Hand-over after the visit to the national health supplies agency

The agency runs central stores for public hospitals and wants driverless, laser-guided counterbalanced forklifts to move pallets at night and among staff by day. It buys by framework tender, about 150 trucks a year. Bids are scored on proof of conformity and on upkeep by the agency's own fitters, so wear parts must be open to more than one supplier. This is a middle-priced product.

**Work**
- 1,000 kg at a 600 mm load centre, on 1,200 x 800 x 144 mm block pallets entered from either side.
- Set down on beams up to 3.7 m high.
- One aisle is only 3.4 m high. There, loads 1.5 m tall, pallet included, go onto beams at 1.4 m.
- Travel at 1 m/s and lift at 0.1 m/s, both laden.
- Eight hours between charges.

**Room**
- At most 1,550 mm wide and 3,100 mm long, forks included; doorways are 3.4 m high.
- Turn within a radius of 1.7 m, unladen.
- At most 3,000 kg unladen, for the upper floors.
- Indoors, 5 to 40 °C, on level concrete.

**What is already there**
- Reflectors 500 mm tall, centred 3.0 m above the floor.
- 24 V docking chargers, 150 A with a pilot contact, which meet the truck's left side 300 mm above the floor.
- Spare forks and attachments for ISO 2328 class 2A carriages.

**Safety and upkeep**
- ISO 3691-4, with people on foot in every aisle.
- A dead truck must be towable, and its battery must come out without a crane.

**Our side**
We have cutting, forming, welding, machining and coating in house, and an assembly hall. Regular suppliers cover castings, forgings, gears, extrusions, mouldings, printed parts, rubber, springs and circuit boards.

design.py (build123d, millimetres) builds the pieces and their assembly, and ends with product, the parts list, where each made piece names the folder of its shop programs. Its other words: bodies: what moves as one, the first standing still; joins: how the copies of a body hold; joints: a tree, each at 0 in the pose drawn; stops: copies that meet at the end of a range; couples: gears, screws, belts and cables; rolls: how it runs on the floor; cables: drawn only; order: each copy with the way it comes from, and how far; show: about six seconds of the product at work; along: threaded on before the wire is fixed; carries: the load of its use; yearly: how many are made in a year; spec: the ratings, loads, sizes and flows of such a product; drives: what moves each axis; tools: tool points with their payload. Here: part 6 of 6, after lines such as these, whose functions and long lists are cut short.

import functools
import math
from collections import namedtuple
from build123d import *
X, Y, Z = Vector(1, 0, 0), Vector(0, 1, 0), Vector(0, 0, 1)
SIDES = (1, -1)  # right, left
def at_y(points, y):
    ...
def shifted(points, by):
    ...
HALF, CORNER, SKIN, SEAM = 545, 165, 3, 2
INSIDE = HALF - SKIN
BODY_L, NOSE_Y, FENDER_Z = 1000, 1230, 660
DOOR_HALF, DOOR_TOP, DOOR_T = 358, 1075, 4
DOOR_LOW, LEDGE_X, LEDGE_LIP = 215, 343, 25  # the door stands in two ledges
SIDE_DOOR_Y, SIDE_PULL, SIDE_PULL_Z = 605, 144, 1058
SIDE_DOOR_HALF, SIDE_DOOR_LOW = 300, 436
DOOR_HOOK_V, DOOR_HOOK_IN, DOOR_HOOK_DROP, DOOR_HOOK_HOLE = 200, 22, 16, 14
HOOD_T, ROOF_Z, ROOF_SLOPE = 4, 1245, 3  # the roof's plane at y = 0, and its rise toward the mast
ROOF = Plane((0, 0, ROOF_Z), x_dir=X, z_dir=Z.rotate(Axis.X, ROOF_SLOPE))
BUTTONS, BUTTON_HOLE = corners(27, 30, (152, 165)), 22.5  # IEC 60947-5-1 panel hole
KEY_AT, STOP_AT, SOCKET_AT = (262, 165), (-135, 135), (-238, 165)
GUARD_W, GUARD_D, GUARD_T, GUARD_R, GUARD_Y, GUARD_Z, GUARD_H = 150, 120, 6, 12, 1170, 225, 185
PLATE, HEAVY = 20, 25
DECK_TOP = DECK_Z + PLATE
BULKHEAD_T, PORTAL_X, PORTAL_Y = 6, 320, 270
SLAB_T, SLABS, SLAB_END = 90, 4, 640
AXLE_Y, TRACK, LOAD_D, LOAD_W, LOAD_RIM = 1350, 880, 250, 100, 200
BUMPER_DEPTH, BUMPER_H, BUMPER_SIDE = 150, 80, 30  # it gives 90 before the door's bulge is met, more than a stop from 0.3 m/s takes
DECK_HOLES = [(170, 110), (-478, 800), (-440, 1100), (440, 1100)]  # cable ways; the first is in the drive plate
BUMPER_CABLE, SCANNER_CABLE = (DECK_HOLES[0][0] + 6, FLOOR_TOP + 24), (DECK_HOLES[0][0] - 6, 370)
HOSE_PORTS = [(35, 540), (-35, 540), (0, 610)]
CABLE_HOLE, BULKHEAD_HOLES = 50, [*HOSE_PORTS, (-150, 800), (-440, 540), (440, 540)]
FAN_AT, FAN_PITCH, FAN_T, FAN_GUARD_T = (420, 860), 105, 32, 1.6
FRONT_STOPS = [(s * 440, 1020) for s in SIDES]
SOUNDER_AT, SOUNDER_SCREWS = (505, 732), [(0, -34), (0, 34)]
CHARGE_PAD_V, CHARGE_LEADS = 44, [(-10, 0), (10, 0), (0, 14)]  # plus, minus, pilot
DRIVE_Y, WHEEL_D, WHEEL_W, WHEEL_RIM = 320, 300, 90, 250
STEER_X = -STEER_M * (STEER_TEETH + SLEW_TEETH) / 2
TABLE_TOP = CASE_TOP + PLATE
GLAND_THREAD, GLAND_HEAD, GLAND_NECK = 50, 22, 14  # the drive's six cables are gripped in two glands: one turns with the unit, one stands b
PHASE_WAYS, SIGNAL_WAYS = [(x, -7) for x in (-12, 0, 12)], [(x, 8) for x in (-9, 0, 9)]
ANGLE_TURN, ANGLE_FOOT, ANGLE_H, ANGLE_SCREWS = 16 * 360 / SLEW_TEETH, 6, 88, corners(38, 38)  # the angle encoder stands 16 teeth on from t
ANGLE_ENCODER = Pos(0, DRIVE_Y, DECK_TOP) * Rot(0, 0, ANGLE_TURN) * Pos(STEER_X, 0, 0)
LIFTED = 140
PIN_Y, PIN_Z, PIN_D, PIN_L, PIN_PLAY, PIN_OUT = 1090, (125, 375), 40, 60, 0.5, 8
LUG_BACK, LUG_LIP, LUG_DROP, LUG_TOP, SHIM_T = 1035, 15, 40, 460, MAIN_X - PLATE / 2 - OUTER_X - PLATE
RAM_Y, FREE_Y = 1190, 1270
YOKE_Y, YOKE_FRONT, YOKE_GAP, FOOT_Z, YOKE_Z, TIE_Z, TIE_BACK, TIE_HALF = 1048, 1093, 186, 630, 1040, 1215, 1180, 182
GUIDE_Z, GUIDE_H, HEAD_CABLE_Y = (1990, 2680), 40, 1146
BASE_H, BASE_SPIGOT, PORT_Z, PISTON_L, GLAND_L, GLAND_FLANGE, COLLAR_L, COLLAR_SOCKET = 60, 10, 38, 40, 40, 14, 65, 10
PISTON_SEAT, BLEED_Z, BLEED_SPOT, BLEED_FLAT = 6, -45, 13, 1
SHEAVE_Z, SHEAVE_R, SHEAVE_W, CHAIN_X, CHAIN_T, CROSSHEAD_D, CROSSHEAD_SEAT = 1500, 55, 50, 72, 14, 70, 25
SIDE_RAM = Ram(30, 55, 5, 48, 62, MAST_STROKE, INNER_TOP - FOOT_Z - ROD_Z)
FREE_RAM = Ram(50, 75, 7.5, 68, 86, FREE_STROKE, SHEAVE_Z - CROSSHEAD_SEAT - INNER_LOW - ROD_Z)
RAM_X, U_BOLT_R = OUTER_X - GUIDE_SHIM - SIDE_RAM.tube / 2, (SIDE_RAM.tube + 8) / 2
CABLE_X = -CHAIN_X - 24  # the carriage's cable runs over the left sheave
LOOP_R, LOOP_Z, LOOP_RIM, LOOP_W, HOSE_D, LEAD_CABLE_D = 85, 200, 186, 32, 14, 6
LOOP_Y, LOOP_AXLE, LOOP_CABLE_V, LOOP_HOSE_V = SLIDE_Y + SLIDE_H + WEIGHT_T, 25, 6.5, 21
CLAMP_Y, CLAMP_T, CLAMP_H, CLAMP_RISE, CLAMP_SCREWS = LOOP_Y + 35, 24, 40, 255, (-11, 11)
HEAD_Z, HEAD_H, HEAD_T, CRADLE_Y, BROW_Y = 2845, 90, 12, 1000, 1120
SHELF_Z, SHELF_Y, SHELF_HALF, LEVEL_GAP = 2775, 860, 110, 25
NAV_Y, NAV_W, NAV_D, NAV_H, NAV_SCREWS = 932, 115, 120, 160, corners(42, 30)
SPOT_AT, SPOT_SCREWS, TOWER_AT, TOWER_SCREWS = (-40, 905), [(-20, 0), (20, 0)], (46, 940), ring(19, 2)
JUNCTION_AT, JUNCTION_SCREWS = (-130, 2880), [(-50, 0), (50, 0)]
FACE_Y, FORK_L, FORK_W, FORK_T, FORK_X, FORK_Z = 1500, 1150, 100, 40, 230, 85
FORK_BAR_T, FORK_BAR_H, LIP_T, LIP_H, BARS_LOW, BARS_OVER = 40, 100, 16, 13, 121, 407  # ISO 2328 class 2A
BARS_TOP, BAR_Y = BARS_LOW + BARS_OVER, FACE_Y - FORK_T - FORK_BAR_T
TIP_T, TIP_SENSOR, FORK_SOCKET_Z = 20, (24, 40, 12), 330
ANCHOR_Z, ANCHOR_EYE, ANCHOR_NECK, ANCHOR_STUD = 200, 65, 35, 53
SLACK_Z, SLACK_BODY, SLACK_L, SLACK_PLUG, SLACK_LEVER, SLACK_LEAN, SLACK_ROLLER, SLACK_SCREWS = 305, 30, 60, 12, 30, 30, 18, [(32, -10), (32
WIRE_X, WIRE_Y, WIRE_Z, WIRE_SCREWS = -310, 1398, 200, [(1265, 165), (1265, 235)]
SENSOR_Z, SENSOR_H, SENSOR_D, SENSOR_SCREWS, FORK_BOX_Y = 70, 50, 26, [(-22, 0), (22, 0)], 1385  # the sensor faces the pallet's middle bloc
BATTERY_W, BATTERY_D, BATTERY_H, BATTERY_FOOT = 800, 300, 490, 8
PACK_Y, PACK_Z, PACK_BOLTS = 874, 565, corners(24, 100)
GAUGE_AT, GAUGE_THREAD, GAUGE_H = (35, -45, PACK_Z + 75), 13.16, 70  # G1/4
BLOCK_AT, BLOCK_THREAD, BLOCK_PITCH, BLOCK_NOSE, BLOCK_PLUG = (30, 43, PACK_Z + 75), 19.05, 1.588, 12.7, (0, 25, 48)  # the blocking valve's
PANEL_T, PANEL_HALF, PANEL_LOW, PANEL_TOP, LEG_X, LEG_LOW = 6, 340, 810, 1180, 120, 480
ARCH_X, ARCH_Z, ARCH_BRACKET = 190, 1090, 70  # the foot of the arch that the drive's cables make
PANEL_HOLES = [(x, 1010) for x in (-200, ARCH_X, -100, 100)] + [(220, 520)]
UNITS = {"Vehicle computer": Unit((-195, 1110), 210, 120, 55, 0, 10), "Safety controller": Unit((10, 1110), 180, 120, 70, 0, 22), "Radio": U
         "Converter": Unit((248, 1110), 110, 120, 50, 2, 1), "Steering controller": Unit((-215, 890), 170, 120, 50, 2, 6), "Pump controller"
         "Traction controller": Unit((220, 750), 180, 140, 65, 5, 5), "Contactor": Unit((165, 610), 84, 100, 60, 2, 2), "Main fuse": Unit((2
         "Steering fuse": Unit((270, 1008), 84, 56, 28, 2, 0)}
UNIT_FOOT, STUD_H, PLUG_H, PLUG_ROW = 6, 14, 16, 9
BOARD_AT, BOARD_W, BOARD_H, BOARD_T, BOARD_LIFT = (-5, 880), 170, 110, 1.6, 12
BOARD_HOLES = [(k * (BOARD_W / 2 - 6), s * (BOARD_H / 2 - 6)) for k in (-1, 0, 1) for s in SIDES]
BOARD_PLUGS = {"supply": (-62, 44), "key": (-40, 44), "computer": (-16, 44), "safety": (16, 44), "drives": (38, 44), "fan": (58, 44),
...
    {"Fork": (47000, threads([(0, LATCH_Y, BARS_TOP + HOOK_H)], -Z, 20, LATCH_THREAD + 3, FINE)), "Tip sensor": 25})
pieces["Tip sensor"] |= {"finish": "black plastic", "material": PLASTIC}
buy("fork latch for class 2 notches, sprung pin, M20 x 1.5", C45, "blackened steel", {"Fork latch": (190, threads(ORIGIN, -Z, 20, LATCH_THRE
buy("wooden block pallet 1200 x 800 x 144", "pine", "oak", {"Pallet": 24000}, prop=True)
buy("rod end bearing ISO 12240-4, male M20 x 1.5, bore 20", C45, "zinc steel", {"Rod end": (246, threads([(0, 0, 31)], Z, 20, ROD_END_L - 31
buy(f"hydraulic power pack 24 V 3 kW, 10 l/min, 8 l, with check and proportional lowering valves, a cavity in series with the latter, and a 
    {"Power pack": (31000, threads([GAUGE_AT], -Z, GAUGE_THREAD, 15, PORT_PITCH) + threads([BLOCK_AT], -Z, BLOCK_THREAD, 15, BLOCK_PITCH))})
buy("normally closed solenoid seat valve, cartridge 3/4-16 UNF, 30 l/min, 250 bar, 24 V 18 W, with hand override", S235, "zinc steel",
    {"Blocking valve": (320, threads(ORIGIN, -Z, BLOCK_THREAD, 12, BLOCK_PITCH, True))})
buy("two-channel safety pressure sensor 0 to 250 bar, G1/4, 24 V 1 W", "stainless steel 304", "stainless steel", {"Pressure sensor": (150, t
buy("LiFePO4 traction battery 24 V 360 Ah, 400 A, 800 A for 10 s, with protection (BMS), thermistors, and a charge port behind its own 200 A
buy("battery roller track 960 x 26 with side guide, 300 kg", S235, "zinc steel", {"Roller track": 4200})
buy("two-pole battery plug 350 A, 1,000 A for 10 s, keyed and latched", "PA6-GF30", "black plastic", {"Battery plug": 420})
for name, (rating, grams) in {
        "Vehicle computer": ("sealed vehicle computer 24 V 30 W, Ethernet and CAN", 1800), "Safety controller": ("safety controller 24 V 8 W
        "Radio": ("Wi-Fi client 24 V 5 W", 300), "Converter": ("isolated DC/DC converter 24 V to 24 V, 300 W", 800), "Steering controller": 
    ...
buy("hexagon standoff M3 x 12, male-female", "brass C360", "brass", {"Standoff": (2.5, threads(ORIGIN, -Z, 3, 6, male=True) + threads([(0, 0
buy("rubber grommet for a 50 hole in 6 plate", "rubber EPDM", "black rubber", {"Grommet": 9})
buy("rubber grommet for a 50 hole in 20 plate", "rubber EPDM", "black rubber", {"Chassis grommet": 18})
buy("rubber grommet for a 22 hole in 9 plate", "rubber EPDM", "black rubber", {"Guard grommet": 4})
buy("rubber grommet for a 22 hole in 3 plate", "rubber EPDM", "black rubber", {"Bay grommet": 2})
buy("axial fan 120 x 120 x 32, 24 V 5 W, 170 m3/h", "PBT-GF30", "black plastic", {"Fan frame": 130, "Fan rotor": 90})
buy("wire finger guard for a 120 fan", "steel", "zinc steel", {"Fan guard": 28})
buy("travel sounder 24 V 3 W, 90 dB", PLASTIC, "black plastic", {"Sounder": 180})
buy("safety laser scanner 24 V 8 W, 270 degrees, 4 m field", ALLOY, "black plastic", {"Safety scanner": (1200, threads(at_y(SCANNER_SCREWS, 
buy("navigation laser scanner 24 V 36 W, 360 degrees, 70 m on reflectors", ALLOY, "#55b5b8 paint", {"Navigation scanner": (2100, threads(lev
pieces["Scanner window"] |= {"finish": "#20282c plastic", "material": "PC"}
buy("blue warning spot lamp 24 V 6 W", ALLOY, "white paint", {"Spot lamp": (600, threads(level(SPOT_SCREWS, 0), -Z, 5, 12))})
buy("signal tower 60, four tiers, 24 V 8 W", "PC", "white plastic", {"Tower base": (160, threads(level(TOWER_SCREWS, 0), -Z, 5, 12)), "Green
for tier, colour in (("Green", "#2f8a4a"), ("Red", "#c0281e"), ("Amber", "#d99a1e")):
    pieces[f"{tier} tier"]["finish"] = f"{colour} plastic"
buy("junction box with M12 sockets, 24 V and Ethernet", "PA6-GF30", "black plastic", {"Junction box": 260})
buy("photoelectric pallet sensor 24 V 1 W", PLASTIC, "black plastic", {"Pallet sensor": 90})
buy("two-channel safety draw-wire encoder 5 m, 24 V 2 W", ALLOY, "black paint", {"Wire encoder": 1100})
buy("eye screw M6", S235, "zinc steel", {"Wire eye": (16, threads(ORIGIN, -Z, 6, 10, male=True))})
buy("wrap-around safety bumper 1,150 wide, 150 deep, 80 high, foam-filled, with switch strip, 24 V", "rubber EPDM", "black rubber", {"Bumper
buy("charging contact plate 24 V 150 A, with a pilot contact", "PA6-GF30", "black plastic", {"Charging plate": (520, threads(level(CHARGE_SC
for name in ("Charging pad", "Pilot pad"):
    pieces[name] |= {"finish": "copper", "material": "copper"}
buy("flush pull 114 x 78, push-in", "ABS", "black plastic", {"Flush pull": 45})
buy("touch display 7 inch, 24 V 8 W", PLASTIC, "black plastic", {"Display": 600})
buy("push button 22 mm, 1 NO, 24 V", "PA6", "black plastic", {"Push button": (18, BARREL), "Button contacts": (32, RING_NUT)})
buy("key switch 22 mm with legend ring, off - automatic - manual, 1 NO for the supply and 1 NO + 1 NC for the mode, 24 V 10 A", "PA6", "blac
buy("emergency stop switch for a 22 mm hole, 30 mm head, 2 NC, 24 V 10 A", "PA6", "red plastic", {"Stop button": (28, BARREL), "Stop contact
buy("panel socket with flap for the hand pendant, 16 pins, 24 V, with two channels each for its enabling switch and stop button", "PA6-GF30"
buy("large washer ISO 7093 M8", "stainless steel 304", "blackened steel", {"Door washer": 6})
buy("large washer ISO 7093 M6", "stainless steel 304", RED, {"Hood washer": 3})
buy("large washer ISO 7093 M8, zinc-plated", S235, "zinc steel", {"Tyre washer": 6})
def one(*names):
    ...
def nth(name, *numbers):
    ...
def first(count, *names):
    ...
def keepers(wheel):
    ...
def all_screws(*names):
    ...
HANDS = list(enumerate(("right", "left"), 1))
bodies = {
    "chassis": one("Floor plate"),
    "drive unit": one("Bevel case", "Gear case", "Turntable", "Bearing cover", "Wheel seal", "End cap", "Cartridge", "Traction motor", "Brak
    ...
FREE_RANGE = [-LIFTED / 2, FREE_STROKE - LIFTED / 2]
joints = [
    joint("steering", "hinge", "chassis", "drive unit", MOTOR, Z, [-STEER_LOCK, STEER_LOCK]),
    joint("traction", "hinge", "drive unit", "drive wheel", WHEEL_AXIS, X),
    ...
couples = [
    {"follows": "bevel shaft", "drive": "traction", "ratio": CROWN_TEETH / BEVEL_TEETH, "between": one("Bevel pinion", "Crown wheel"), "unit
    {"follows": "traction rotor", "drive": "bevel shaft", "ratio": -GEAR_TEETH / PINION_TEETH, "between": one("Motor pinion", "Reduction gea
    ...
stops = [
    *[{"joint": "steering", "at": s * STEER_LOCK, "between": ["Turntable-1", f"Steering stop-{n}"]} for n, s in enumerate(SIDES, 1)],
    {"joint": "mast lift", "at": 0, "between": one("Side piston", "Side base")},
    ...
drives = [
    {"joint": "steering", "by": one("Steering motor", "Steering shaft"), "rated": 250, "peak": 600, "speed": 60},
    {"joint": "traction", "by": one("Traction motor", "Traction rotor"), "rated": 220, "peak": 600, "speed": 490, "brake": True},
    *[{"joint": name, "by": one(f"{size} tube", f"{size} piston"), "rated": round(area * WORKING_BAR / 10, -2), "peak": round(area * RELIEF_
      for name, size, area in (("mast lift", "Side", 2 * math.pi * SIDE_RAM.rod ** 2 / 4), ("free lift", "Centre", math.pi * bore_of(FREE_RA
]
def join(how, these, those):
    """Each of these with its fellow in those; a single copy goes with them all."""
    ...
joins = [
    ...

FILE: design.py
    *join("glue", one("Charging plate"), first(2, "Charging pad") + one("Pilot pad")), *join("glue", one("Scanner window"), one("Navigation scanner")),
    *join("glue", first(2, "Tip sensor"), first(2, "Fork")),  # these are fixed by their makers
    # Every screw from M8 up is set with thread lock; those that turn, or whose loss would go unseen, are listed
    *join("glue", first(2, "Shaft end screw"), one("Wheel shaft", "Bevel pinion")), *join("glue", one("Pinion set screw"), one("Steering pinion")), *join("glue", all_screws("Wheel bolt"), one("Wheel shaft")),
    *join("glue", all_screws("Piston screw"), first(2, "Side rod") + one("Centre rod")), *join("glue", all_screws("Thrust cap screw"), first(8, "Roller stub")),
    *join("glue", all_screws("Tyre screw"), first(2, "Load hub") + one("Drive hub")), *join("glue", first(4, "Tie rod nut"), all_screws("Clevis bolt", "Head bolt")),
]


# ================================================================ order of assembly
def put(copies, way=None, travel=0):
    return [{"put": [copies] if isinstance(copies, str) else copies, **({"from": [round(v, 6) for v in way], "travel": travel} if way else {})}]


def in_turn(copies, way, travel):
    return [step for copy in copies for step in put(copy, way, travel)]


def from_sides(copies, travel, way=X):
    """The first half of the copies from the right, the second from the left."""
    return put(copies[:len(copies) // 2], way, travel) + put(copies[len(copies) // 2:], -way, travel)


def swung(copies, *path):
    return [{"put": [copies] if isinstance(copies, str) else copies, "path": [list(move) for move in path]}]


def hooked(door, pivot, axis, angle, lift, out):
    """A door leans out a little about its lower edge, and is lifted off its hooks."""
    return [{**swung(door, lift * Z, 80 * out)[0], "turn": {"at": list(pivot), "axis": list(axis), "angle": angle}}]


def axis_of(place):
    return Plane(place).z_dir


def drive(name, *numbers, travel=0):
    """Screws go in along their own axes; those that point the same way share a step."""
    kind, steps = SCREWS[name], {}
    for n in numbers or range(1, len(kind.places) + 1):
        steps.setdefault(tuple(round(v, 6) for v in axis_of(kind.places[n - 1])), []).append(f"{name}-{n}")
    return [step for way, copies in steps.items() for step in put(copies, way, travel or kind.length + 2)]


def group(name, *steps):
    return [{"group": name, "steps": [step for some in steps for step in some]}]


def both_rings(outer, inner, n):
    return nth(outer, n) + nth(inner, n)


def keep_tyre(wheel, way):
    return put(nth("Tyre washer", *keepers(wheel)), way, 10) + drive("Tyre screw", *keepers(wheel))


def main_plate(n, hand):
    return group(f"{hand} main plate", put(f"Main plate-{n}"), put(nth("Mast pin", 2 * n - 1, 2 * n), axis_of(AXLES[n - 1]), PIN_L))


def load_wheel(n, hand):
    out = axis_of(AXLES[n - 1])
    return (group(f"{hand} load wheel", put(f"Load hub-{n}"), put(f"Load tyre-{n}", out, 110), keep_tyre(n, out), put(both_rings("Load bearing outer", "Load bearing inner", 2 * n - 1), -out, 30),
                  put(both_rings("Load bearing outer", "Load bearing inner", 2 * n), out, 30), put(f"Axle spacer-{2 * n - 1}", -out, 20), put(f"Axle spacer-{2 * n}", out, 20))
            + put(f"@{hand} load wheel", Y, 300) + put(f"Axle pin-{n}", out, 180))


def ram(size, n, screw):
    """The plunger goes into the welded barrel, and the gland, with its seals, over the rod."""
    name, length = f"{size.lower()} ram {n}", (SIDE_RAM if size == "Side" else FREE_RAM).length + 100
    part = lambda piece: f"{size} {piece}-{n}"
    return (group(f"{name} plunger", put(part("rod")), put("Piston O-ring-1", -Z, 10) if size == "Centre" else [], put(part("piston"), -Z, 50), drive("Piston screw", screw), put("Piston seal-1", -Z, 20) if size == "Centre" else [])
            + group(f"{name} gland", put(part("gland")), put(part("rod seal"), -Z, 15), put(part("wiper"), Z, 10), put(part("O-ring"), -Z, 50))
            + group(name, put(part("tube")), put(part("base"), -Z, 20), put(part("collar"), Z, 20), put(f"@{name} plunger", Z, length), put(f"@{name} gland", Z, 500)))


def rollers(*numbers):
    out = lambda n: axis_of(STUBS[n - 1])
    return (from_sides(nth("Roller stub", *numbers), 20)
            + [step for n in numbers for step in put(f"Roller shim-{n}", out(n), 30) + put(both_rings("Mast roller", "Mast roller inner", n), out(n), 30) + put(f"Thrust cap-{n}", out(n), 15) + drive("Thrust cap screw", n)])


def clamp_ram(n, hand):
    """A side ram is shimmed and clamped where it stands, and gets its bleed screw."""
    out, guides, nuts = axis_of(BLEEDS[n - 1]), (2 * n - 1, 2 * n), range(4 * n - 3, 4 * n + 1)
    return (put(nth("Guide shim", *guides), -Y, 100) + put(nth("U-bolt", *guides), -out, 95) + put(nth("U-bolt washer", *nuts), out, 20) + put(nth("U-bolt nut", *nuts), out, 20)
            + put(f"Bleed seal-{n}", out, 10) + drive("Bleed screw", n))


def guide_head(n, hand):
    """Roller and thrust screw go in once the inner mast stands in the outer."""
    out = axis_of(HEAD_STUDS[n - 1])
    return put(both_rings("Head roller", "Head roller stud", n), -out, 50) + put(f"Head roller nut-{n}", out, 25) + put(f"Thrust screw-{n}", out, 60) + put(f"Thrust nut-{n}", out, 20)


def anchors(*numbers):
    return [step for n in numbers for step in group(f"anchor {n}", put(f"Chain anchor-{n}"), put(f"Anchor lock nut-{n}", -Z, 65)) + put(f"@anchor {n}", Z, 60) + put(f"Anchor nut-{n}", -Z, 35)]


def chain_switch(n, hand):
    return put(both_rings("Chain switch", "Chain switch lever", n), Y, 150) + drive("Chain switch screw", 2 * n - 1, 2 * n)


def sheave(n, hand):
    out = axis_of(SHEAVES[n - 1])
    return group(f"{hand} sheave", put(f"Sheave-{n}"), put(both_rings("Sheave bearing outer", "Sheave bearing inner", 2 * n - 1), -out, 20), put(both_rings("Sheave bearing outer", "Sheave bearing inner", 2 * n), out, 20))


def tie_rod(n, hand):
    ends = [(k, -axis_of(ROD_ENDS[k - 1])) for k in (2 * n - 1, 2 * n)]
    return ([step for k, out in ends for step in group(f"rod end {k}", put(both_rings("Rod end", "Rod end ball", k)), put(f"Jam nut-{k}", -out, 50))]
            + group(f"{hand} tie rod", put(f"Tie rod tube-{n}"), *[put(f"Bung-{k}", out, 25) for k, out in ends], *[put(f"@rod end {k}", out, 45) for k, out in ends])
            + group(f"{hand} clevis", put(f"Clevis base-{n}"), put(nth("Clevis ear", 2 * n - 1, 2 * n), ROOF.z_dir, 20)))


def shell(n, hand):
    out, name, four = axis_of(AXLES[n - 1]), hand.capitalize(), range(4 * n - 3, 4 * n + 1)
    charger = put(one("Charging plate", "Pilot pad") + first(2, "Charging pad"), out, 30) + drive("Charging plate screw") if n == 2 else []
    return (group(f"{hand} scanner", put(f"{name} scanner bracket-1"), put(f"Safety scanner-{n}", out, 20), put(nth("Scanner washer", *four), -out, 10), drive("Scanner screw", *four))
            + group(f"{hand} guard", put(f"{name} guard-1"), put(f"Guard lid-{n}", Z, 20), put(f"@{hand} scanner", -Z, 150), drive("Scanner bracket screw", 2 * n - 1, 2 * n))
            + group(f"{hand} shell", put(f"{name} shell-1"), put(f"@{hand} guard", out, 20), drive("Guard screw", *four), put(f"Guard grommet-{n}", -out, 15), charger)
            + put(f"@{hand} shell", out, 300)
            + group(f"{hand} door", put(f"Side door-{n}"), put(nth("Door hook", 2 * n - 1, 2 * n), -out, 20), put(nth("Flush pull", 2 * n + 1, 2 * n + 2), out, 25))
            + hooked(f"@{hand} door", (out.X * INSIDE, SIDE_DOOR_Y, SIDE_DOOR_LOW), Z.cross(out), 3, DOOR_HOOK_DROP + 4, out))


def for_both(steps):
    return [step for n, hand in HANDS for step in steps(n, hand)]


NORMAL = ROOF.z_dir
order = [
    *for_both(main_plate), *group("drive frame", put("Drive frame-1"), put(first(2, "Tow eye"), -Z, 20)),
    *put("Floor plate-1"), *put(first(4, "Jack pad"), -Z, 20), *put(["@right main plate", "@left main plate"], Z, 50), *put("@drive frame", Z, 120),
    *put(one("Cross plate") + first(2, "Outrigger plate"), Z, 400), *put(first(2, "Sill post"), Z, 400), *put(first(4, "Wheel cheek"), Y, 350), *from_sides(first(2, "Shell boss"), 20),
    *put(first(2, "Door ledge"), -Y, 20), *put("Deck-1", Z, 50), *put(first(2, "Portal", "Door post"), Z, 50), *put("Bulkhead-1", Y, 300), *put(first(2, "Gusset"), Y, 300), *put("Hoop-1", Z, 200),
    *in_turn(first(SLABS, "Counterweight"), X, 300), *in_turn(nth("Counterweight", *range(SLABS + 1, 2 * SLABS + 1)), -X, 300),
    *put(first(4, "Counterweight stud"), Z, 420), *put(first(4, "Counterweight washer"), Z, 130), *put(first(4, "Counterweight nut"), Z, 130),
    *put(nth("Chassis grommet", 2, 3, 4), Z, 26), *from_sides(nth("Chassis grommet", 5, 6, 7, 8), 26), *for_both(load_wheel), *drive("Axle screw"),
    *group("pinion cartridge", put("Cartridge-1"), put("Pinion bearing cup-1", -Z, 25), put("Pinion bearing cup-2", Z, 25), put("Pinion bearing cone-1", -Z, 25), put("Bevel pinion-1", -Z, 140), put("Pinion spacer-1", Z, 120),
           put("Pinion bearing cone-2", Z, 50), put("Pinion key-1", X, 10)),
    *group("bearing cover", put("Bearing cover-1"), put("Wheel bearing cup-2", X, 60)),
    *group("drive wheel", put("Drive hub-1"), put("Drive tyre-1", X, 100), keep_tyre(3, X)),
    *group("traction motor", put(one("Traction motor", "Traction rotor")), put("Motor pinion-1", -Z, 35), swung("Pinion circlip-1", (0, 0, -8)), put(one("Brake", "Brake disc", "Brake lever"), Z, 90), drive("Brake screw"),
           put(one("Motor encoder", "Encoder disc"), Z, 30), drive("Encoder screw")),
    *group("drive unit", put("Bevel case-1"), put("Wheel bearing cup-1", -X, 40), put("Wheel bearing cone-1", -X, 40), put("Wheel seal-1", -X, 15), put("Wheel shaft-1", -X, 190), put("Shaft spacer-1", X, 160),
           swung("Crown key-1", (0, 10, 0), (130, 0, 0)), put("Crown wheel-1", X, 120), put("Setting ring-1", X, 70), put("@bearing cover", X, 50), drive("Cover screw"), put("Wheel bearing cone-2", X, 60),
           put("End plate-1", X, 40), drive("Shaft end screw", 1), put("End cap-1", X, 15), put("Drain plug-1", X, 15), put("Cartridge shim-1", Z, 20), put("@pinion cartridge", Z, 120), put("Cartridge shim-2", Z, 60),
           put("Gear case-1", Z, 60), put("Reduction gear-1", Z, 60),
           put("End plate-2", Z, 30), drive("Shaft end screw", 2), put(one("Case dowel", "Diamond pin"), Z, 16), put("Turntable-1", Z, 20), drive("Case bolt"), drive("Turntable screw"), put("Breather plug-1", Z, 15),
           put(one("Slewing gear", "Slewing race"), Z, 20), drive("Ring gear screw"), put("@traction motor", Z, 130), drive("Motor screw", travel=340), put("@drive wheel", -X, 70), drive("Wheel bolt")),
    *group("steering motor", put(one("Steering motor", "Steering shaft")), put("Steering pinion-1", -Z, 60), drive("Pinion set screw")),
    *group("cable bridge", put("Cable bridge-1"), put("Cable gland-1", Z, 20), put("Gland nut-1", -Z, 15)),
    *group("drive module", put("Drive plate-1"), put(first(2, "Steering stop"), Z, 90), put("@drive unit", -Z, 360), drive("Slewing race screw"), put("@steering motor", Z, 80), drive("Steering motor screw"),
           put(one("Angle encoder", "Measuring gear"), Z, 60), drive("Angle encoder screw"), put("Chassis grommet-1", Z, 26), put(first(2, "Bridge post"), Z, 15), put("@cable bridge", Z, 20), drive("Bridge screw")),
    *put(first(2, "Drive plate dowel"), Z, 40), *put("@drive module", Z, 1300), *drive("Drive plate bolt"), *put(first(2, "Roller track"), X, 1050),
    *drive("Track screw", 1, 4, 5, 8), *swung(nth("Track screw", 2, 6), 80 * Z, -250 * X), *swung(nth("Track screw", 3, 7), 80 * Z, 250 * X),
    *put("Power pack-1", Z, 900), *drive("Pack bolt", travel=850), *put("Pressure sensor-1", Z, 15), *put("Blocking valve-1", Z, 35), *put(first(len(BULKHEAD_HOLES), "Grommet"), Y, 12),
    *group("drive guard", put("Drive guard-1"), put(first(2, "Bay grommet"), -Y, 12)), *put("@drive guard", -Y, 100), *put(first(4, "Drive guard washer"), -Y, 10), *drive("Drive guard screw"),
    *put(one("Fan frame", "Fan rotor"), -Y, 30), *put("Fan guard-1", -Y, 10), *drive("Fan screw"), *put("Sounder-1", Y, 20), *drive("Sounder screw"), *put(nth("Stop button", 2, 3), Y, 20), *put(nth("Stop contacts", 2, 3), -Y, 20),
    *put(first(2, "Fender"), Y, 200), *drive("Fender screw"),
    *ram("Side", 1, 1), *ram("Side", 2, 2), *ram("Centre", 1, 3), *for_both(sheave),
    *group("crosshead", put("Crosshead-1"), put("@right sheave", X, 60), put("@left sheave", -X, 60), from_sides(first(2, "Sheave circlip"), 10)),
    *group("carriage", put("Anchor plate-1"), from_sides(first(2, "Carriage plate"), 20), put(one("Fork bar", "Lower fork bar"), Y, 20), put("Sensor bracket-1", Y, 20), drive("Sensor bracket screw"), rollers(5, 6, 7, 8), anchors(3, 4),
           for_both(chain_switch), put("Junction box-2", Z, 20), drive("Junction screw", 3, 4)),
    *group("inner mast", put("Foot plate-1"), put(first(2, "Inner rail"), Z, 20), put("Anchor tie-1", -Y, 130), put("Top tie-1", Z, 20), put("Hose bracket-2", Z, 20), rollers(1, 2, 3, 4), anchors(1, 2),
           swung("@centre ram 1", (0, 0, 1200), (0, 200, 0)), drive("Centre ram screw"), put("Burst valve-3", -Y, 40), put("@carriage", Z, 2900),
           from_sides(first(2, "Rail stop washer"), 10, -X), drive("Rail stop screw"), put("@crosshead", Y, 200), drive("Crosshead screw"),
           put(first(2, "Keeper spacer"), Z, 10), put("Chain keeper-1", Z, 90), drive("Keeper screw")),
    *group("hose weight", put("Hose weight-1"), put("Hose keeper-1", Y, 20)),
    *group("mast", put("Foot yoke-1"), put(first(2, "Outer rail"), Y, 20), from_sides(first(2, "Mast lug"), 20), put(one("Upper yoke") + first(4, "Ram guide"), -Y, 80), from_sides(first(2, "Head cheek"), 20),
           put(one("Brow plate", "Cradle"), Z, 200), put("Shelf-1", -Y, 20), put(first(2, "Roller lug"), Y, 20), put("Hose bar-1", Y, 20), put("Hose bracket-1", Z, 20),
           put(one("Hose rail", "Hose slider"), Y, 20), drive("Hose rail screw"), drive("Hose stop screw"), put("@hose weight", Y, 20), drive("Hose weight screw"),
           put("Hose sheave-1", Y, 40), put("Hose sheave screw-1", Y, 45), put("Hose clamp-1", Y, 50), drive("Hose clamp screw", 1, 2),
           put(["@side ram 1", "@side ram 2"], Z, 2400), drive("Side ram screw"), put(first(2, "Burst valve"), -Y, 25), for_both(clamp_ram),
           put("@inner mast", Z, 3000), put(first(2, "Rod screw"), Z, 50), for_both(guide_head), put("Hose clamp-2", Z, 50), drive("Hose clamp screw", 3, 4)),
    *swung("@mast", LUG_DROP * Z, 500 * Y), *put(first(2, "Mast shim"), Z, 400), *drive("Mast bolt"),
    *put("Wire encoder-1", Y, 200), *drive("Wire encoder screw"), *put("Wire eye-1", -Y, 15), *put("Pallet sensor-1", Y, 20), *drive("Sensor screw"),
    *put(both_rings("Fork", "Tip sensor", 1), X, 400), *put(both_rings("Fork", "Tip sensor", 2), -X, 400), *put(first(2, "Fork latch"), Z, 55),
    *group("backrest", put("Backrest panel-1"), from_sides(first(2, "Backrest wing"), 20), put(first(2, "Backrest rib"), -Y, 100)), *put("@backrest", Z, 2900),
    *swung(nth("Backrest screw", 1, 2, 3, 4), 27 * X, -40 * Y, 400 * X), *swung(nth("Backrest screw", 5, 6, 7, 8), -27 * X, -40 * Y, -400 * X),
    *put("Spot lamp-1", -Z, 20), *put(one("Tower base", "Green tier", "Red tier", "Amber tier", "White tier"), -Y, 150), *drive("Lamp screw"), *put("Junction box-1", -Y, 20), *drive("Junction screw", 1, 2),
    *group("navigation head", put("Levelling plate-1"), put(one("Navigation scanner", "Scanner window"), Z, 20), drive("Navigation scanner screw"), drive("Levelling screw"),
           put(first(4, "Levelling nut"), -Z, 40), put(nth("Levelling nut", 5, 6, 7, 8), -Z, 20)), *put("@navigation head", Z, 250),
    *group("electronics", put("Electronics plate-1"), put(nth("Grommet", *range(len(BULKHEAD_HOLES) + 1, len(GROMMETS) + 1)), -Y, 12), put(one(*UNITS), -Y, 20), drive("Unit screw"),
           put(first(len(BOARD_HOLES), "Standoff"), -Y, 10), put("Relay board-1", -Y, 20), drive("Board screw"),
           put("Cable bracket-1", Y, 20), drive("Cable bracket screw"), put("Cable gland-2", Z, 20), put("Gland nut-2", -Z, 15)),
    *put("@electronics", Z, 800), *drive("Plate screw"), *put("Battery-1", X, 1000), *drive("Battery stop screw"), *swung("Battery clamp-1", 14 * Z, 120 * X), *swung("Battery clamp-2", 14 * Z, -120 * X), *drive("Battery bolt"),
    *put("Battery plug-1", -Y, 20),
    *group("rear scanner", put("Scanner hanger-1"), put("Safety scanner-3", -Y, 20), drive("Rear scanner screw")), *put("@rear scanner", -Y, 120), *drive("Hanger bolt"),
    *for_both(shell), *put("Header-1", -Y, 20), *drive("Shell screw"), *drive("Side door screw"), *put("Bumper-1", -Y, 200), *drive("Bumper screw", travel=BUMPER_DEPTH + 20),
    *group("display", put("Display pod-1"), put(first(4, "Pod insert"), -NORMAL, 12), put("Display-1", axis_of(SCREEN), 20), put(first(4, "Display screw"), axis_of(SCREEN), 15)),
    *group("hood", put("Hood-1"), put("@display", NORMAL, 20), drive("Pod screw"), put(first(4, "Push button") + one("Key switch", "Stop button", "Pendant socket"), NORMAL, 35),
           put(first(4, "Button contacts") + one("Key contacts", "Stop contacts"), -NORMAL, 20), drive("Socket screw"), put(first(2, "Socket nut"), -NORMAL, 10)),
    *put("@hood", Z, 300), *put(first(4, "Hood washer"), NORMAL, 10), *drive("Hood screw"), *for_both(tie_rod), *put(["@right clevis", "@left clevis"], NORMAL, 20), *drive("Clevis screw"),
    *put(["@right tie rod", "@left tie rod"], -Y, 400), *put(first(2, "Tie rod spacer"), Z, 70), *drive("Clevis bolt"), *drive("Head bolt"), *put(nth("Tie rod nut", 1, 3), -X, 25), *put(nth("Tie rod nut", 2, 4), X, 25),
    *group("rear door", put("Rear door-1"), put(first(2, "Flush pull"), -Y, 25)), *hooked("@rear door", (0, SKIN - DOOR_T, DOOR_LOW), X, 2, LEDGE_LIP + 5, -Y),
    *put(first(2, "Door washer"), -Y, 10), *drive("Door screw"),
    *put("Pallet-1", Y, 1200),
]


# ================================================================ chains, hoses and cables
def run(d, finish, *way, bend=4.2):
    """A cable along straight stretches with rounded corners; a body's name among the points says what carries those after it."""
    body, points = "chassis", []
    for item in way:
        if isinstance(item, str):
            body = item
        else:
            points.append((body, Vector(item)))
    ways = [(b - a).normalized() for (_, a), (_, b) in zip(points, points[1:])]
    through = [(*points[0], ways[0])]
    for (body, corner), before, after in zip(points[1:], ways, ways[1:]):
        reach = bend * d * math.tan(math.radians(before.get_angle(after)) / 2)
        through += [(body, corner - before * reach, before), (body, corner + after * reach, after)] if reach > 1 else [(body, corner, after)]
    return {"d": d, "finish": finish, "through": [[body, list(point), list(heading)] for body, point, heading in (*through, (*points[-1], ways[-1]))]}


def over_sheave(x):
    """Points and headings from the inner mast's side of a sheave to the carriage's."""
    return [["crosshead", [x, FREE_Y - SHEAVE_R * math.cos(a), CROSSHEAD_AT.Z + SHEAVE_R * math.sin(a)], [0, math.sin(a), math.cos(a)]] for a in (math.pi * k / 4 for k in range(5))]


def reeved(d, finish, x, up, down):
    """Along the points of up, over the sheave at x, and on along those of down."""
    rising, falling = run(d, finish, *up, (x, FREE_Y - SHEAVE_R, SHEAVE_Z)), run(d, finish, (x, FREE_Y + SHEAVE_R, SHEAVE_Z), "carriage", *down)
    return {**rising, "through": rising["through"][:-1] + over_sheave(x) + falling["through"][1:]}


def looped(falling, rising):
    """One run ends in the outer mast's clamp and the other begins in the inner mast's; between them it passes under the hose sheave."""
    y = falling["through"][-1][1][1]
    under = [["hose slide", [LOOP_R * math.cos(a), y, LOOP_Z - LOOP_R * math.sin(a)], [-math.sin(a), 0, -math.cos(a)]] for a in (math.pi * k / 4 for k in range(5))]
    return {**falling, "through": falling["through"] + under + rising["through"]}


def on_plate(point, height):
    return Vector(point[0], PORTAL_Y - PANEL_T - height, point[1])


def stud(name, n):
    return on_plate(shifted(studs_of(UNITS[name]), UNITS[name].at)[n - 1], UNITS[name].deep + STUD_H)


def plug(name, n=1):
    return on_plate(shifted(plugs_of(UNITS[name]), UNITS[name].at)[n - 1], UNITS[name].deep + PLUG_H)


def socket(name):
    return on_plate(shifted([BOARD_PLUGS[name]], BOARD_AT)[0], BOARD_LIFT + BOARD_T)


def hop(a, b, lane):
    """Out of a, along the plane y = lane in front of the electronics plate, and in to b."""
    a, b = Vector(a), Vector(b)
    knee = [(a.X, lane, b.Z)] if min(abs(a.X - b.X), abs(a.Z - b.Z)) > 95 else []
    return [a, (a.X, lane, a.Z), *knee, (b.X, lane, b.Z), b]


def back_through(a, lane, hole, dx, dz, y):
    """From a through one of the plate's grommets, and on toward the mast as far as y."""
    return hop(a, (PANEL_HOLES[hole][0] + dx, y, PANEL_HOLES[hole][1] + dz), lane)


def from_hood(spot, below, b, lane):
    a, b = on_roof([tuple(spot)[:2]], -below)[0], Vector(b)
    return [a, (a.X, a.Y, PANEL_TOP - 5), (b.X, lane, PANEL_TOP - 5), (b.X, lane, b.Z), b]


def to_wheel_bay(s, start, y, dx):
    """Over the battery, out under the portal, through the bulkhead and down the deck, to the level of the cheeks' holes."""
    x, z = s * (TRACK / 2 + dx), BULKHEAD_HOLES[-1][1]
    return [*start, (x, y, Vector(start[-1]).Z), (x, y, z), (x, DECK_HOLES[-1][1], z), (x, DECK_HOLES[-1][1], GUARD_CABLE[1]), (x, GUARD_Y, GUARD_CABLE[1])]


def to_scanner(s, start):
    return [*to_wheel_bay(s, start, Vector(start[-1]).Y, 8), (s * (GUARD_X + SCANNER_OUT), GUARD_Y, GUARD_CABLE[1]), (s * (GUARD_X + SCANNER_OUT), GUARD_Y, SCANNER_Z + SCANNER_H + 12)]


def down_the_axis(d, finish, a, lane, way, drop, *rest, bend=4.2):
    """Up through the standing gland, in a free arch to the turning one, and from drop under its bridge along rest. Some 600 between the glands take the twist, at 150 degrees a metre."""
    (x, v), (turning, standing) = way, (gland.position + GLAND_HEAD * Z for gland in GLANDS)
    rising = run(d, finish, *back_through(a, lane, 1, -x, -v, DRIVE_Y + v), standing + (-x, v, 0))
    crown = ["chassis", [ARCH_X / 2, DRIVE_Y + v, standing.Z + ARCH_X / 2 - x], [-1, 0, 0]]
    falling = run(d, finish, "drive unit", turning + (x, v, 0), BRIDGE.position + (x, v, -drop), *rest, bend=bend)
    return {**rising, "through": [*rising["through"], crown, *falling["through"]]}


PLUS, MINUS, PHASE, SIGNAL, HOSE = "red rubber", "black rubber", "orange rubber", "grey rubber", "black rubber"
VC, SC, STEER, PUMP, TRACTION = "Vehicle computer", "Safety controller", "Steering controller", "Pump controller", "Traction controller"
SWITCH_DEPTH, FRONT_Z, MAST_WAY = HOOD_T + 46, FRONT_STOPS[0][1], BULKHEAD_HOLES[3]
BATTERY_POLES = [BATTERY.position + BATTERY_PLUG + Vector(0, -38, -10 * s) for s in SIDES]
DATA_SOCKET = BATTERY.position + Vector(BATTERY_W / 2 + 18, *BATTERY_DATA)
CHARGE_ENDS = [((CHARGER * Pos(*lead, -20)).position, BATTERY.position + Vector(-BATTERY_W / 2 - 18, *terminal)) for lead, terminal in zip(CHARGE_LEADS, CHARGE_STUDS)]
STOP_BACK, PORT_Y, RISER_Y, HOSE_Y, LEAD_Y = BODY_L - BULKHEAD_T - 46, PACK_Y + MANIFOLD_Y + 24, BODY_L + 30, LOOP_Y + LOOP_HOSE_V, LOOP_Y + LOOP_CABLE_V
NIPPLES = [(valve * Pos(34, 0, 22)).position for valve in VALVES]
FIXED_END, MOVING_END = (z - CLAMP_H / 2 for z in CLAMP_Z)
FORK_BOX_TOP, FORK_LEAD_Z, SENSOR_Y = FORK_BOX.position.Z + 35, LIFTED + FORK_SOCKET_Z, SENSOR.position.Y + SENSOR_D / 2
BOX_Y, BOX_Z = BROW_Y - 20, JUNCTION_AT[1] - 30
STUD_TOPS = [Vector(x, DRIVE_Y + y + 6, TABLE_TOP + z + 14) for x, y, z in MOTOR_STUDS]
ENCODER_PLUGS, BRAKE_LEAD = [Vector(x, DRIVE_Y + 44, ENCODER.position.Z + 20) for x in ENCODER_SOCKETS], Vector(30, DRIVE_Y + 54, ENCODER.position.Z)

ANGLE_PLUG, GAUGE_PLUG = ANGLE_ENCODER.position + ANGLE_H * Z, (PACK * Pos(GAUGE_AT)).position + GAUGE_H * Z
VALVE_PLUG, SLACK_PLUGS = (PACK * Pos(BLOCK_AT)).position + BLOCK_PLUG, [(switch * Pos(SLACK_L + SLACK_PLUG, 0, SLACK_BODY / 2)).position for switch in SLACK_SWITCHES]
# Rails. Battery 24 V, 400 A, 800 A for 10 s -> 350 A plug -> 355 A slow fuse -> 400 A contactor, in 70 mm2: 285 A with all drives at their rating, 610 A at their peaks.
#   It feeds the traction inverter (105 A rated, 300 peak), in 35 mm2 the pump controller (160 A rated, 250 peak), and through a 40 A fuse, in 6 mm2, the steering drive (20 A rated, 60 peak).
#   The contactor's resistor keeps their capacitors charged. Neither pole touches the frame, which the antistatic tyres discharge.
#   The fuse block's 15 A tap -> isolated converter, 24 V 12.5 A, in 2.5 mm2 -> key switch and relay board, whose fuses feed vehicle computer (7.5 A), safety controller (3 A),
#   the drives' logic (3 A, passed on in the CAN leads), fan (1 A) and the stop relays' contacts (5 A). No two sockets on the board take the same plug.
#   Charging pads, 150 A, in 50 mm2 -> the battery's own 200 A fuse and charge contactor, which closes only while the charger's signal is on the pilot pad: undocked, the pads are dead.
# Traction motor: three 25 mm2 phases from the inverter; its encoder and thermistor: the inverter's plug 1; the encoder's second output: the safety controller; its brake: the relay board.
#   All six are torsion-rated, 180 degrees a metre, and arch from a gland on the chassis to one on the drive unit, on the steering axis.
# Steering motor and its encoder: the steering drive's plugs 1 and 2. Pump motor and lowering valve: the pump controller. These two work all three rams. Blocking valve, 0.75 A: the relay board.
# CAN: computer -> steering drive -> pump controller -> inverter -> battery management.
# The computer feeds and reads radio, display, three of the buttons and the pendant's driving keys; through the head's junction box, navigation scanner, spot and tower.
# The safety controller feeds and reads three scanners, bumper, sounder, the loop of three stop buttons, motor encoder, angle encoder, draw-wire encoder and pressure sensor;
#   through the carriage's junction box, both slack-chain switches, and pallet and tip sensors, which it passes on to the computer.
#   From these it picks the scanners' fields, holds the truck to 0.3 m/s forks first or with the forks above 500, and refuses an overload, and automatic work while a tip sensor is missing.
#   It stops the truck if the forks sink unasked, or a chain goes slack; a slack chain leaves only lifting allowed.
#   It also reads the key's mode contacts, the pendant's enabling switch and stop button, two channels each, and the fourth button, which resets it after a stop or a change of mode.
#   Only with the key at manual and the enabling switch held does it mute the scanners' fields, at 0.3 m/s; letting go, or the pendant's stop, is a stop. With the pendant in, automatic is refused.
#   A stop has two paths. One is a safe-torque-off lead to each drive. The other is the board's K1 and K2, in series before the contactor's coil, the brake and the blocking valve, 3 A in all;
#   their break contacts and the contactor's mirror contact are read back before each start. Once a shift, the raised forks must stay with the blocking valve alone shut, and with the lowering valve alone.
# The brake has a third relay, K3, which the inverter closes only while it holds the wheel with torque: standing, lifting, starting up or tripped, the truck is braked.
#   At each start the motor pulls against it, so the truck doesn't drive with the hand release latched.
# The rams' three hoses are thermoplastic mast hose, SAE 100R7 DN 8, rated for 170 bar and bends of R45
# Ties hold cables and hoses along the plates and rails, and relieve their plugs; they are not drawn
cables = [
    *[reeved(CHAIN_T, "blackened steel", s * CHAIN_X, ["inner mast", (s * CHAIN_X, FREE_Y - SHEAVE_R, TIE_Z + HEAVY + ANCHOR_EYE)], [(s * CHAIN_X, FREE_Y + SHEAVE_R, ANCHOR_Z + LIFTED + HEAVY + ANCHOR_EYE)]) for s in SIDES],
    *[run(HOSE_D, HOSE, (x, PORT_Y, z), (x, RISER_Y, z), (x, RISER_Y, end.Z + 63), end + 63 * Z, end) for (x, z), end in zip(HOSE_PORTS, NIPPLES[:2])],
    looped(run(HOSE_D, HOSE, (0, PORT_Y, HOSE_PORTS[2][1]), (0, RISER_Y, HOSE_PORTS[2][1]), (0, RISER_Y, FIXED_END + 100), (LOOP_R, HOSE_Y, FIXED_END + 100), (LOOP_R, HOSE_Y, FIXED_END)),
           run(HOSE_D, HOSE, "inner mast", (-LOOP_R, HOSE_Y, MOVING_END), (-LOOP_R, HOSE_Y, MOVING_END + 95), (0, NIPPLES[2].Y, MOVING_END + 95), NIPPLES[2], bend=3.7)),
    run(15, PLUS, *hop(BATTERY_POLES[0], stud("Main fuse", 1), 150)),
    run(15, PLUS, *hop(stud("Main fuse", 3), stud("Contactor", 1), 100)),
    run(15, PLUS, *hop(stud("Contactor", 2), stud(TRACTION, 1), 118)),
    run(15, MINUS, *hop(BATTERY_POLES[1], stud(TRACTION, 2), 100)),
    *[run(11, colour, *hop(stud(TRACTION, n), stud(PUMP, n), 130)) for n, colour in ((1, PLUS), (2, MINUS))],
    run(6, PLUS, *hop(stud(PUMP, 1), stud("Steering fuse", 1), 160)),
    run(6, PLUS, *hop(stud("Steering fuse", 2), stud(STEER, 1), 84)),
    run(6, MINUS, *hop(stud(PUMP, 2), stud(STEER, 2), 152)),
    run(4, PLUS, *hop(stud("Main fuse", 2), stud("Converter", 1), 40)),
    run(4, MINUS, *hop(stud(PUMP, 2), stud("Converter", 2), 46)),
    *[run(d, colour, pad, (x, pad.Y, pad.Z), (x, pad.Y, end.Z), (x, end.Y, end.Z), end, bend=3.5)
      for (d, colour, x), (pad, end) in zip(((13, PLUS, DECK_HOLES[1][0]), (13, MINUS, DECK_HOLES[1][0]), (5, SIGNAL, DECK_HOLES[1][0] + 12)), CHARGE_ENDS)],
    *[down_the_axis(10, PHASE, stud(TRACTION, n), 25 + 12 * n, way, 37, (top.X, top.Y, ENCODER.position.Z + 12), top) for n, way, top in zip((5, 4, 3), PHASE_WAYS, STUD_TOPS)],
    *[down_the_axis(6, SIGNAL, start, lane, way, 31, (end.X, end.Y + 30, BRIDGE.position.Z - 31), end + 30 * Y, end, bend=3.2)
      for start, lane, way, end in zip((plug(TRACTION), plug(SC, 13)), (52, 138), SIGNAL_WAYS[1::-1], ENCODER_PLUGS)],
    run(6, SIGNAL, plug(SC, 11), (plug(SC, 11).X, ANGLE_PLUG.Y, plug(SC, 11).Z), (ANGLE_PLUG.X, ANGLE_PLUG.Y, plug(SC, 11).Z - 100), ANGLE_PLUG),
    run(5, SIGNAL, *back_through(plug(SC, 14), 126, 3, 0, 15, 420), (GAUGE_PLUG.X, GAUGE_PLUG.Y, PANEL_HOLES[3][1] + 15), GAUGE_PLUG),
    down_the_axis(6, SIGNAL, socket("brake"), 190, SIGNAL_WAYS[2], 30, BRAKE_LEAD + 35 * Z, BRAKE_LEAD),
    *[run(d, colour, *hop(plug(STEER, n), (STEER_X, DRIVE_Y - 56, DECK_TOP + z), lane)) for d, colour, n, z, lane in ((8, PHASE, 1, 215, 140), (6, SIGNAL, 2, 252, 165))],
    *[run(10, colour, *back_through(stud(PUMP, n), 140, 3, dx, -5, 400), (x, PACK_Y + y, PANEL_HOLES[3][1] - 5), (x, PACK_Y + y, z)) for n, colour, dx, (x, y, z) in zip((3, 4), (PLUS, MINUS), (7, -7), PUMP_STUDS)],
    run(5, SIGNAL, *back_through(plug(PUMP, 1), 160, 3, -6, 9, 400), (20, PACK_Y, PANEL_HOLES[3][1] + 9), (20, PACK_Y, PACK_Z + 135)),
    run(5, SIGNAL, *back_through(socket("valve"), 182, 3, 0, -15, 440), (VALVE_PLUG.X, VALVE_PLUG.Y, PANEL_HOLES[3][1] - 15), VALVE_PLUG),
    run(6, SIGNAL, *back_through(plug(TRACTION, 3), 108, 3, 6, 9, 420), (DATA_SOCKET.X + 50, 420, PANEL_HOLES[3][1] + 9), DATA_SOCKET + 50 * X, DATA_SOCKET),
    *[run(6, SIGNAL, *hop(a, b, lane)) for a, b, lane in (
        (plug(VC, 5), plug(STEER, 3), 160), (plug(STEER, 4), plug(PUMP, 2), 118), (plug(PUMP, 3), plug(TRACTION, 2), 150), (plug(VC, 9), plug("Radio"), 136), (plug(VC, 10), plug(SC, 2), 146),
        (plug("Converter"), socket("supply"), 96), (socket("computer"), plug(VC, 8), 160), (socket("safety"), plug(SC, 5), 148), (plug(SC, 4), socket("coils"), 128), (socket("contactor"), plug("Contactor"), 156),
        (socket("drives"), plug(STEER, 6), 134), (plug(TRACTION, 5), socket("release"), 142), (plug("Contactor", 2), plug(SC, 15), 76),
        (plug(SC, 12), plug(STEER, 5), 104), (plug(SC, 17), plug(PUMP, 4), 90), (plug(SC, 18), plug(TRACTION, 4), 66))],
    run(6, SIGNAL, *from_hood(POD_CABLE, -54, plug(VC, 7), 125)),
    *[run(6, SIGNAL, *from_hood(Vector(SOCKET_AT) + (0, dy), 30, end, lane)) for dy, end, lane in ((5, plug(VC, 2), 100), (-5, plug(SC, 19), 54))],
    *[run(4, SIGNAL, *from_hood(spot, SWITCH_DEPTH, end, 70 + 6 * k)) for k, (spot, end) in enumerate(zip(BUTTONS, [*[plug(VC, 6)] * 3, plug(SC, 21)]))],
    *[run(5, SIGNAL, *from_hood(Vector(KEY_AT) + (dx, 0), SWITCH_DEPTH, end, lane)) for dx, end, lane in ((6, socket("key"), 60), (-6, plug(SC, 22), 98))],
    run(5, SIGNAL, *from_hood(STOP_AT, SWITCH_DEPTH, plug(SC, 3), 110)),
    run(5, SIGNAL, *back_through(plug(SC, 6), 140, 2, -8, 10, 880), (FRONT_STOPS[0][0] + 6, 880, FRONT_Z), (FRONT_STOPS[0][0] + 6, STOP_BACK, FRONT_Z)),
    run(5, SIGNAL, *hop((FRONT_STOPS[0][0] - 6, STOP_BACK, FRONT_Z + 12), (FRONT_STOPS[1][0], STOP_BACK, FRONT_Z + 12), 900)),
    run(4, SIGNAL, *back_through(socket("fan"), 200, 2, -8, -8, 860), (FAN_AT[0], 860, PANEL_HOLES[2][1] - 8), (FAN_AT[0], BODY_L - 20, 960), (FAN_AT[0], BODY_L - 20, FAN_AT[1] + 60)),
    run(4, SIGNAL, *back_through(plug(SC, 7), 152, 2, 0, 0, 840), (SOUNDER_AT[0], 840, PANEL_HOLES[2][1]), (SOUNDER_AT[0], 840, SOUNDER_AT[1]), (SOUNDER_AT[0], BODY_L, SOUNDER_AT[1])),
    run(6, SIGNAL, *to_scanner(1, back_through(plug(SC, 9), 120, 2, 8, -8, 820))),
    run(6, SIGNAL, *to_scanner(-1, back_through(plug(SC, 1), 112, 0, 8, -8, 850))),
    run(6, SIGNAL, *hop(plug(SC, 8), (SCANNER_CABLE[0], 0, 540), 30)[:-1], (SCANNER_CABLE[0], DECK_HOLES[0][1], 540), *at_y([SCANNER_CABLE], DECK_HOLES[0][1]), *at_y([SCANNER_CABLE], 30),
        (0, REAR_SCANNER.Y, SCANNER_CABLE[1]), REAR_SCANNER + (SCANNER_H + 12) * Z),
    run(5, SIGNAL, *hop(plug(SC, 16), (BUMPER_CABLE[0], 0, 550), 22)[:-1], (BUMPER_CABLE[0], DECK_HOLES[0][1], 550), *at_y([BUMPER_CABLE], DECK_HOLES[0][1]), *at_y([BUMPER_CABLE], SKIN)),
    run(6, SIGNAL, *to_wheel_bay(-1, back_through(plug(SC, 10), 140, 0, -9, -8, 870), 870, -8), (-338, GUARD_Y, GUARD_CABLE[1]), (-338, GUARD_Y, WIRE_Z), (-338, WIRE_Y - 71, WIRE_Z)),
    run(1, "stainless steel", (WIRE_X, WIRE_Y, WIRE_Z + 60), "carriage", (WIRE_X, WIRE_Y, LIFTED + BARS_TOP - FORK_BAR_H + 18)),
    run(10, MINUS, *back_through(plug(VC, 1), 110, 0, -6, 6, 930), (MAST_WAY[0] - 7, 930, MAST_WAY[1]), (MAST_WAY[0] - 7, 1075, MAST_WAY[1]), (-RAM_X, HEAD_CABLE_Y, MAST_WAY[1] + 30), (-RAM_X, HEAD_CABLE_Y, 2755),
        (JUNCTION_AT[0] - 20, BOX_Y, 2765), (JUNCTION_AT[0] - 20, BOX_Y, BOX_Z)),
    run(6, MINUS, (JUNCTION_AT[0] + 20, BROW_Y - 35, NAV.position.Z + 60), *hop((JUNCTION_AT[0] + 20, 0, NAV.position.Z + 60), (0, NAV_Y + NAV_D / 2 + 14, NAV.position.Z + 60), 1046)[1:]),
    *[run(5, MINUS, (JUNCTION_AT[0] + dx, BOX_Y, BOX_Z), (JUNCTION_AT[0] + dx, BOX_Y, z), (x, BOX_Y - 30, z), (x, y, z)) for dx, x, y, z in ((10, SPOT_AT[0], SPOT_AT[1] + 47, SHELF_Z - 60), (30, TOWER_AT[0], TOWER_AT[1] + 42, SHELF_Z - 45))],
    looped(run(LEAD_CABLE_D, MINUS, *back_through(plug(SC, 20), 132, 0, 8, 6, 910), (MAST_WAY[0] + 7, 910, MAST_WAY[1]), (MAST_WAY[0] + 7, RISER_Y, MAST_WAY[1]), (MAST_WAY[0] + 7, RISER_Y, FIXED_END + 70),
               (LOOP_R, LEAD_Y, FIXED_END + 70), (LOOP_R, LEAD_Y, FIXED_END)),
           reeved(LEAD_CABLE_D, MINUS, CABLE_X, ["inner mast", (-LOOP_R, LEAD_Y, MOVING_END), (-LOOP_R, LEAD_Y, MOVING_END + 80), (CABLE_X, FREE_Y - SHEAVE_R, MOVING_END + 210), (CABLE_X, FREE_Y - SHEAVE_R, TIE_Z + HEAVY)],
                  [(CABLE_X, FREE_Y + SHEAVE_R, FORK_BOX_TOP - 10), (CABLE_X, FORK_BOX_Y, FORK_BOX_TOP - 10), (-44, FORK_BOX_Y, FORK_BOX_TOP - 10)])),
    *[run(5, MINUS, "carriage", end, end + 24 * Y, (s * 25, end.Y + 24, FORK_BOX_TOP - 15), (s * 25, FORK_BOX_Y + 30, FORK_BOX_TOP - 15)) for s, end in zip(SIDES, SLACK_PLUGS)],
    run(5, MINUS, "carriage", (10, FORK_BOX_Y, FORK_BOX_TOP), (10, FORK_BOX_Y, FORK_BOX_TOP + 40), (10, SENSOR_Y, FORK_BOX_TOP + 40), (10, SENSOR_Y, SENSOR.position.Z + SENSOR_H / 2)),
    *[run(5, MINUS, "carriage", (x, FORK_BOX_Y, FORK_BOX_TOP), (x, FORK_BOX_Y, FORK_LEAD_Z), (x, BAR_Y + 10, FORK_LEAD_Z), (s * FORK_X, BAR_Y + 10, FORK_LEAD_Z), (s * FORK_X, FACE_Y - FORK_T - 8, FORK_LEAD_Z))
      for s, x in zip(SIDES, (30, -10))],
]

LOAD_CENTRE = [0, FACE_Y + 600, FORK_Z + LIFTED]
product = {
    "name": "Laser-guided counterbalanced forklift",
    "yearly": 150,
    "pieces": pieces,
    "bodies": bodies,
    "joins": joins,
    "joints": joints,
    "couples": couples,
    "stops": stops,
    "drives": drives,
    "tools": [{"on": "Fork-1", "at": LOAD_CENTRE, "payload_kg": 1000}],
    "rolls": {"along": [0, 1, 0], "wheels": [["traction", "Drive tyre-1"], ["right load wheel", "Load tyre-1"], ["left load wheel", "Load tyre-2"]], "driven_by": "traction"},
    "carries": [{"on": first(2, "Fork"), "newtons": 9810}],
    "cables": cables,
    "order": order,
    "show": [
        {"move": {"traction": -300}, "seconds": 1.2},
        {"move": {"free lift": FREE_RANGE[1]}, "seconds": 1.5},
        {"move": {"mast lift": 1200}, "seconds": 1.5},
        {"move": {"mast lift": 0}, "seconds": 1},
        {"move": {"free lift": 0}, "seconds": 1},
        {"move": {"steering": 90}, "seconds": 0.8},
    ],
    "spec": {"grams": 2450000, "volts": 24, "run_hours": 8,
             "flows": [{"of": "oil", "bar": RELIEF_BAR, "bore": 4, "in": [RAM_X, RAM_Y, FOOT_Z + HEAVY + PORT_Z], "out": [RAM_X + SIDE_RAM.rod / 2 + 5, RAM_Y, FOOT_Z + HEAVY + collar_top(SIDE_RAM) + BLEED_Z]}]},
}
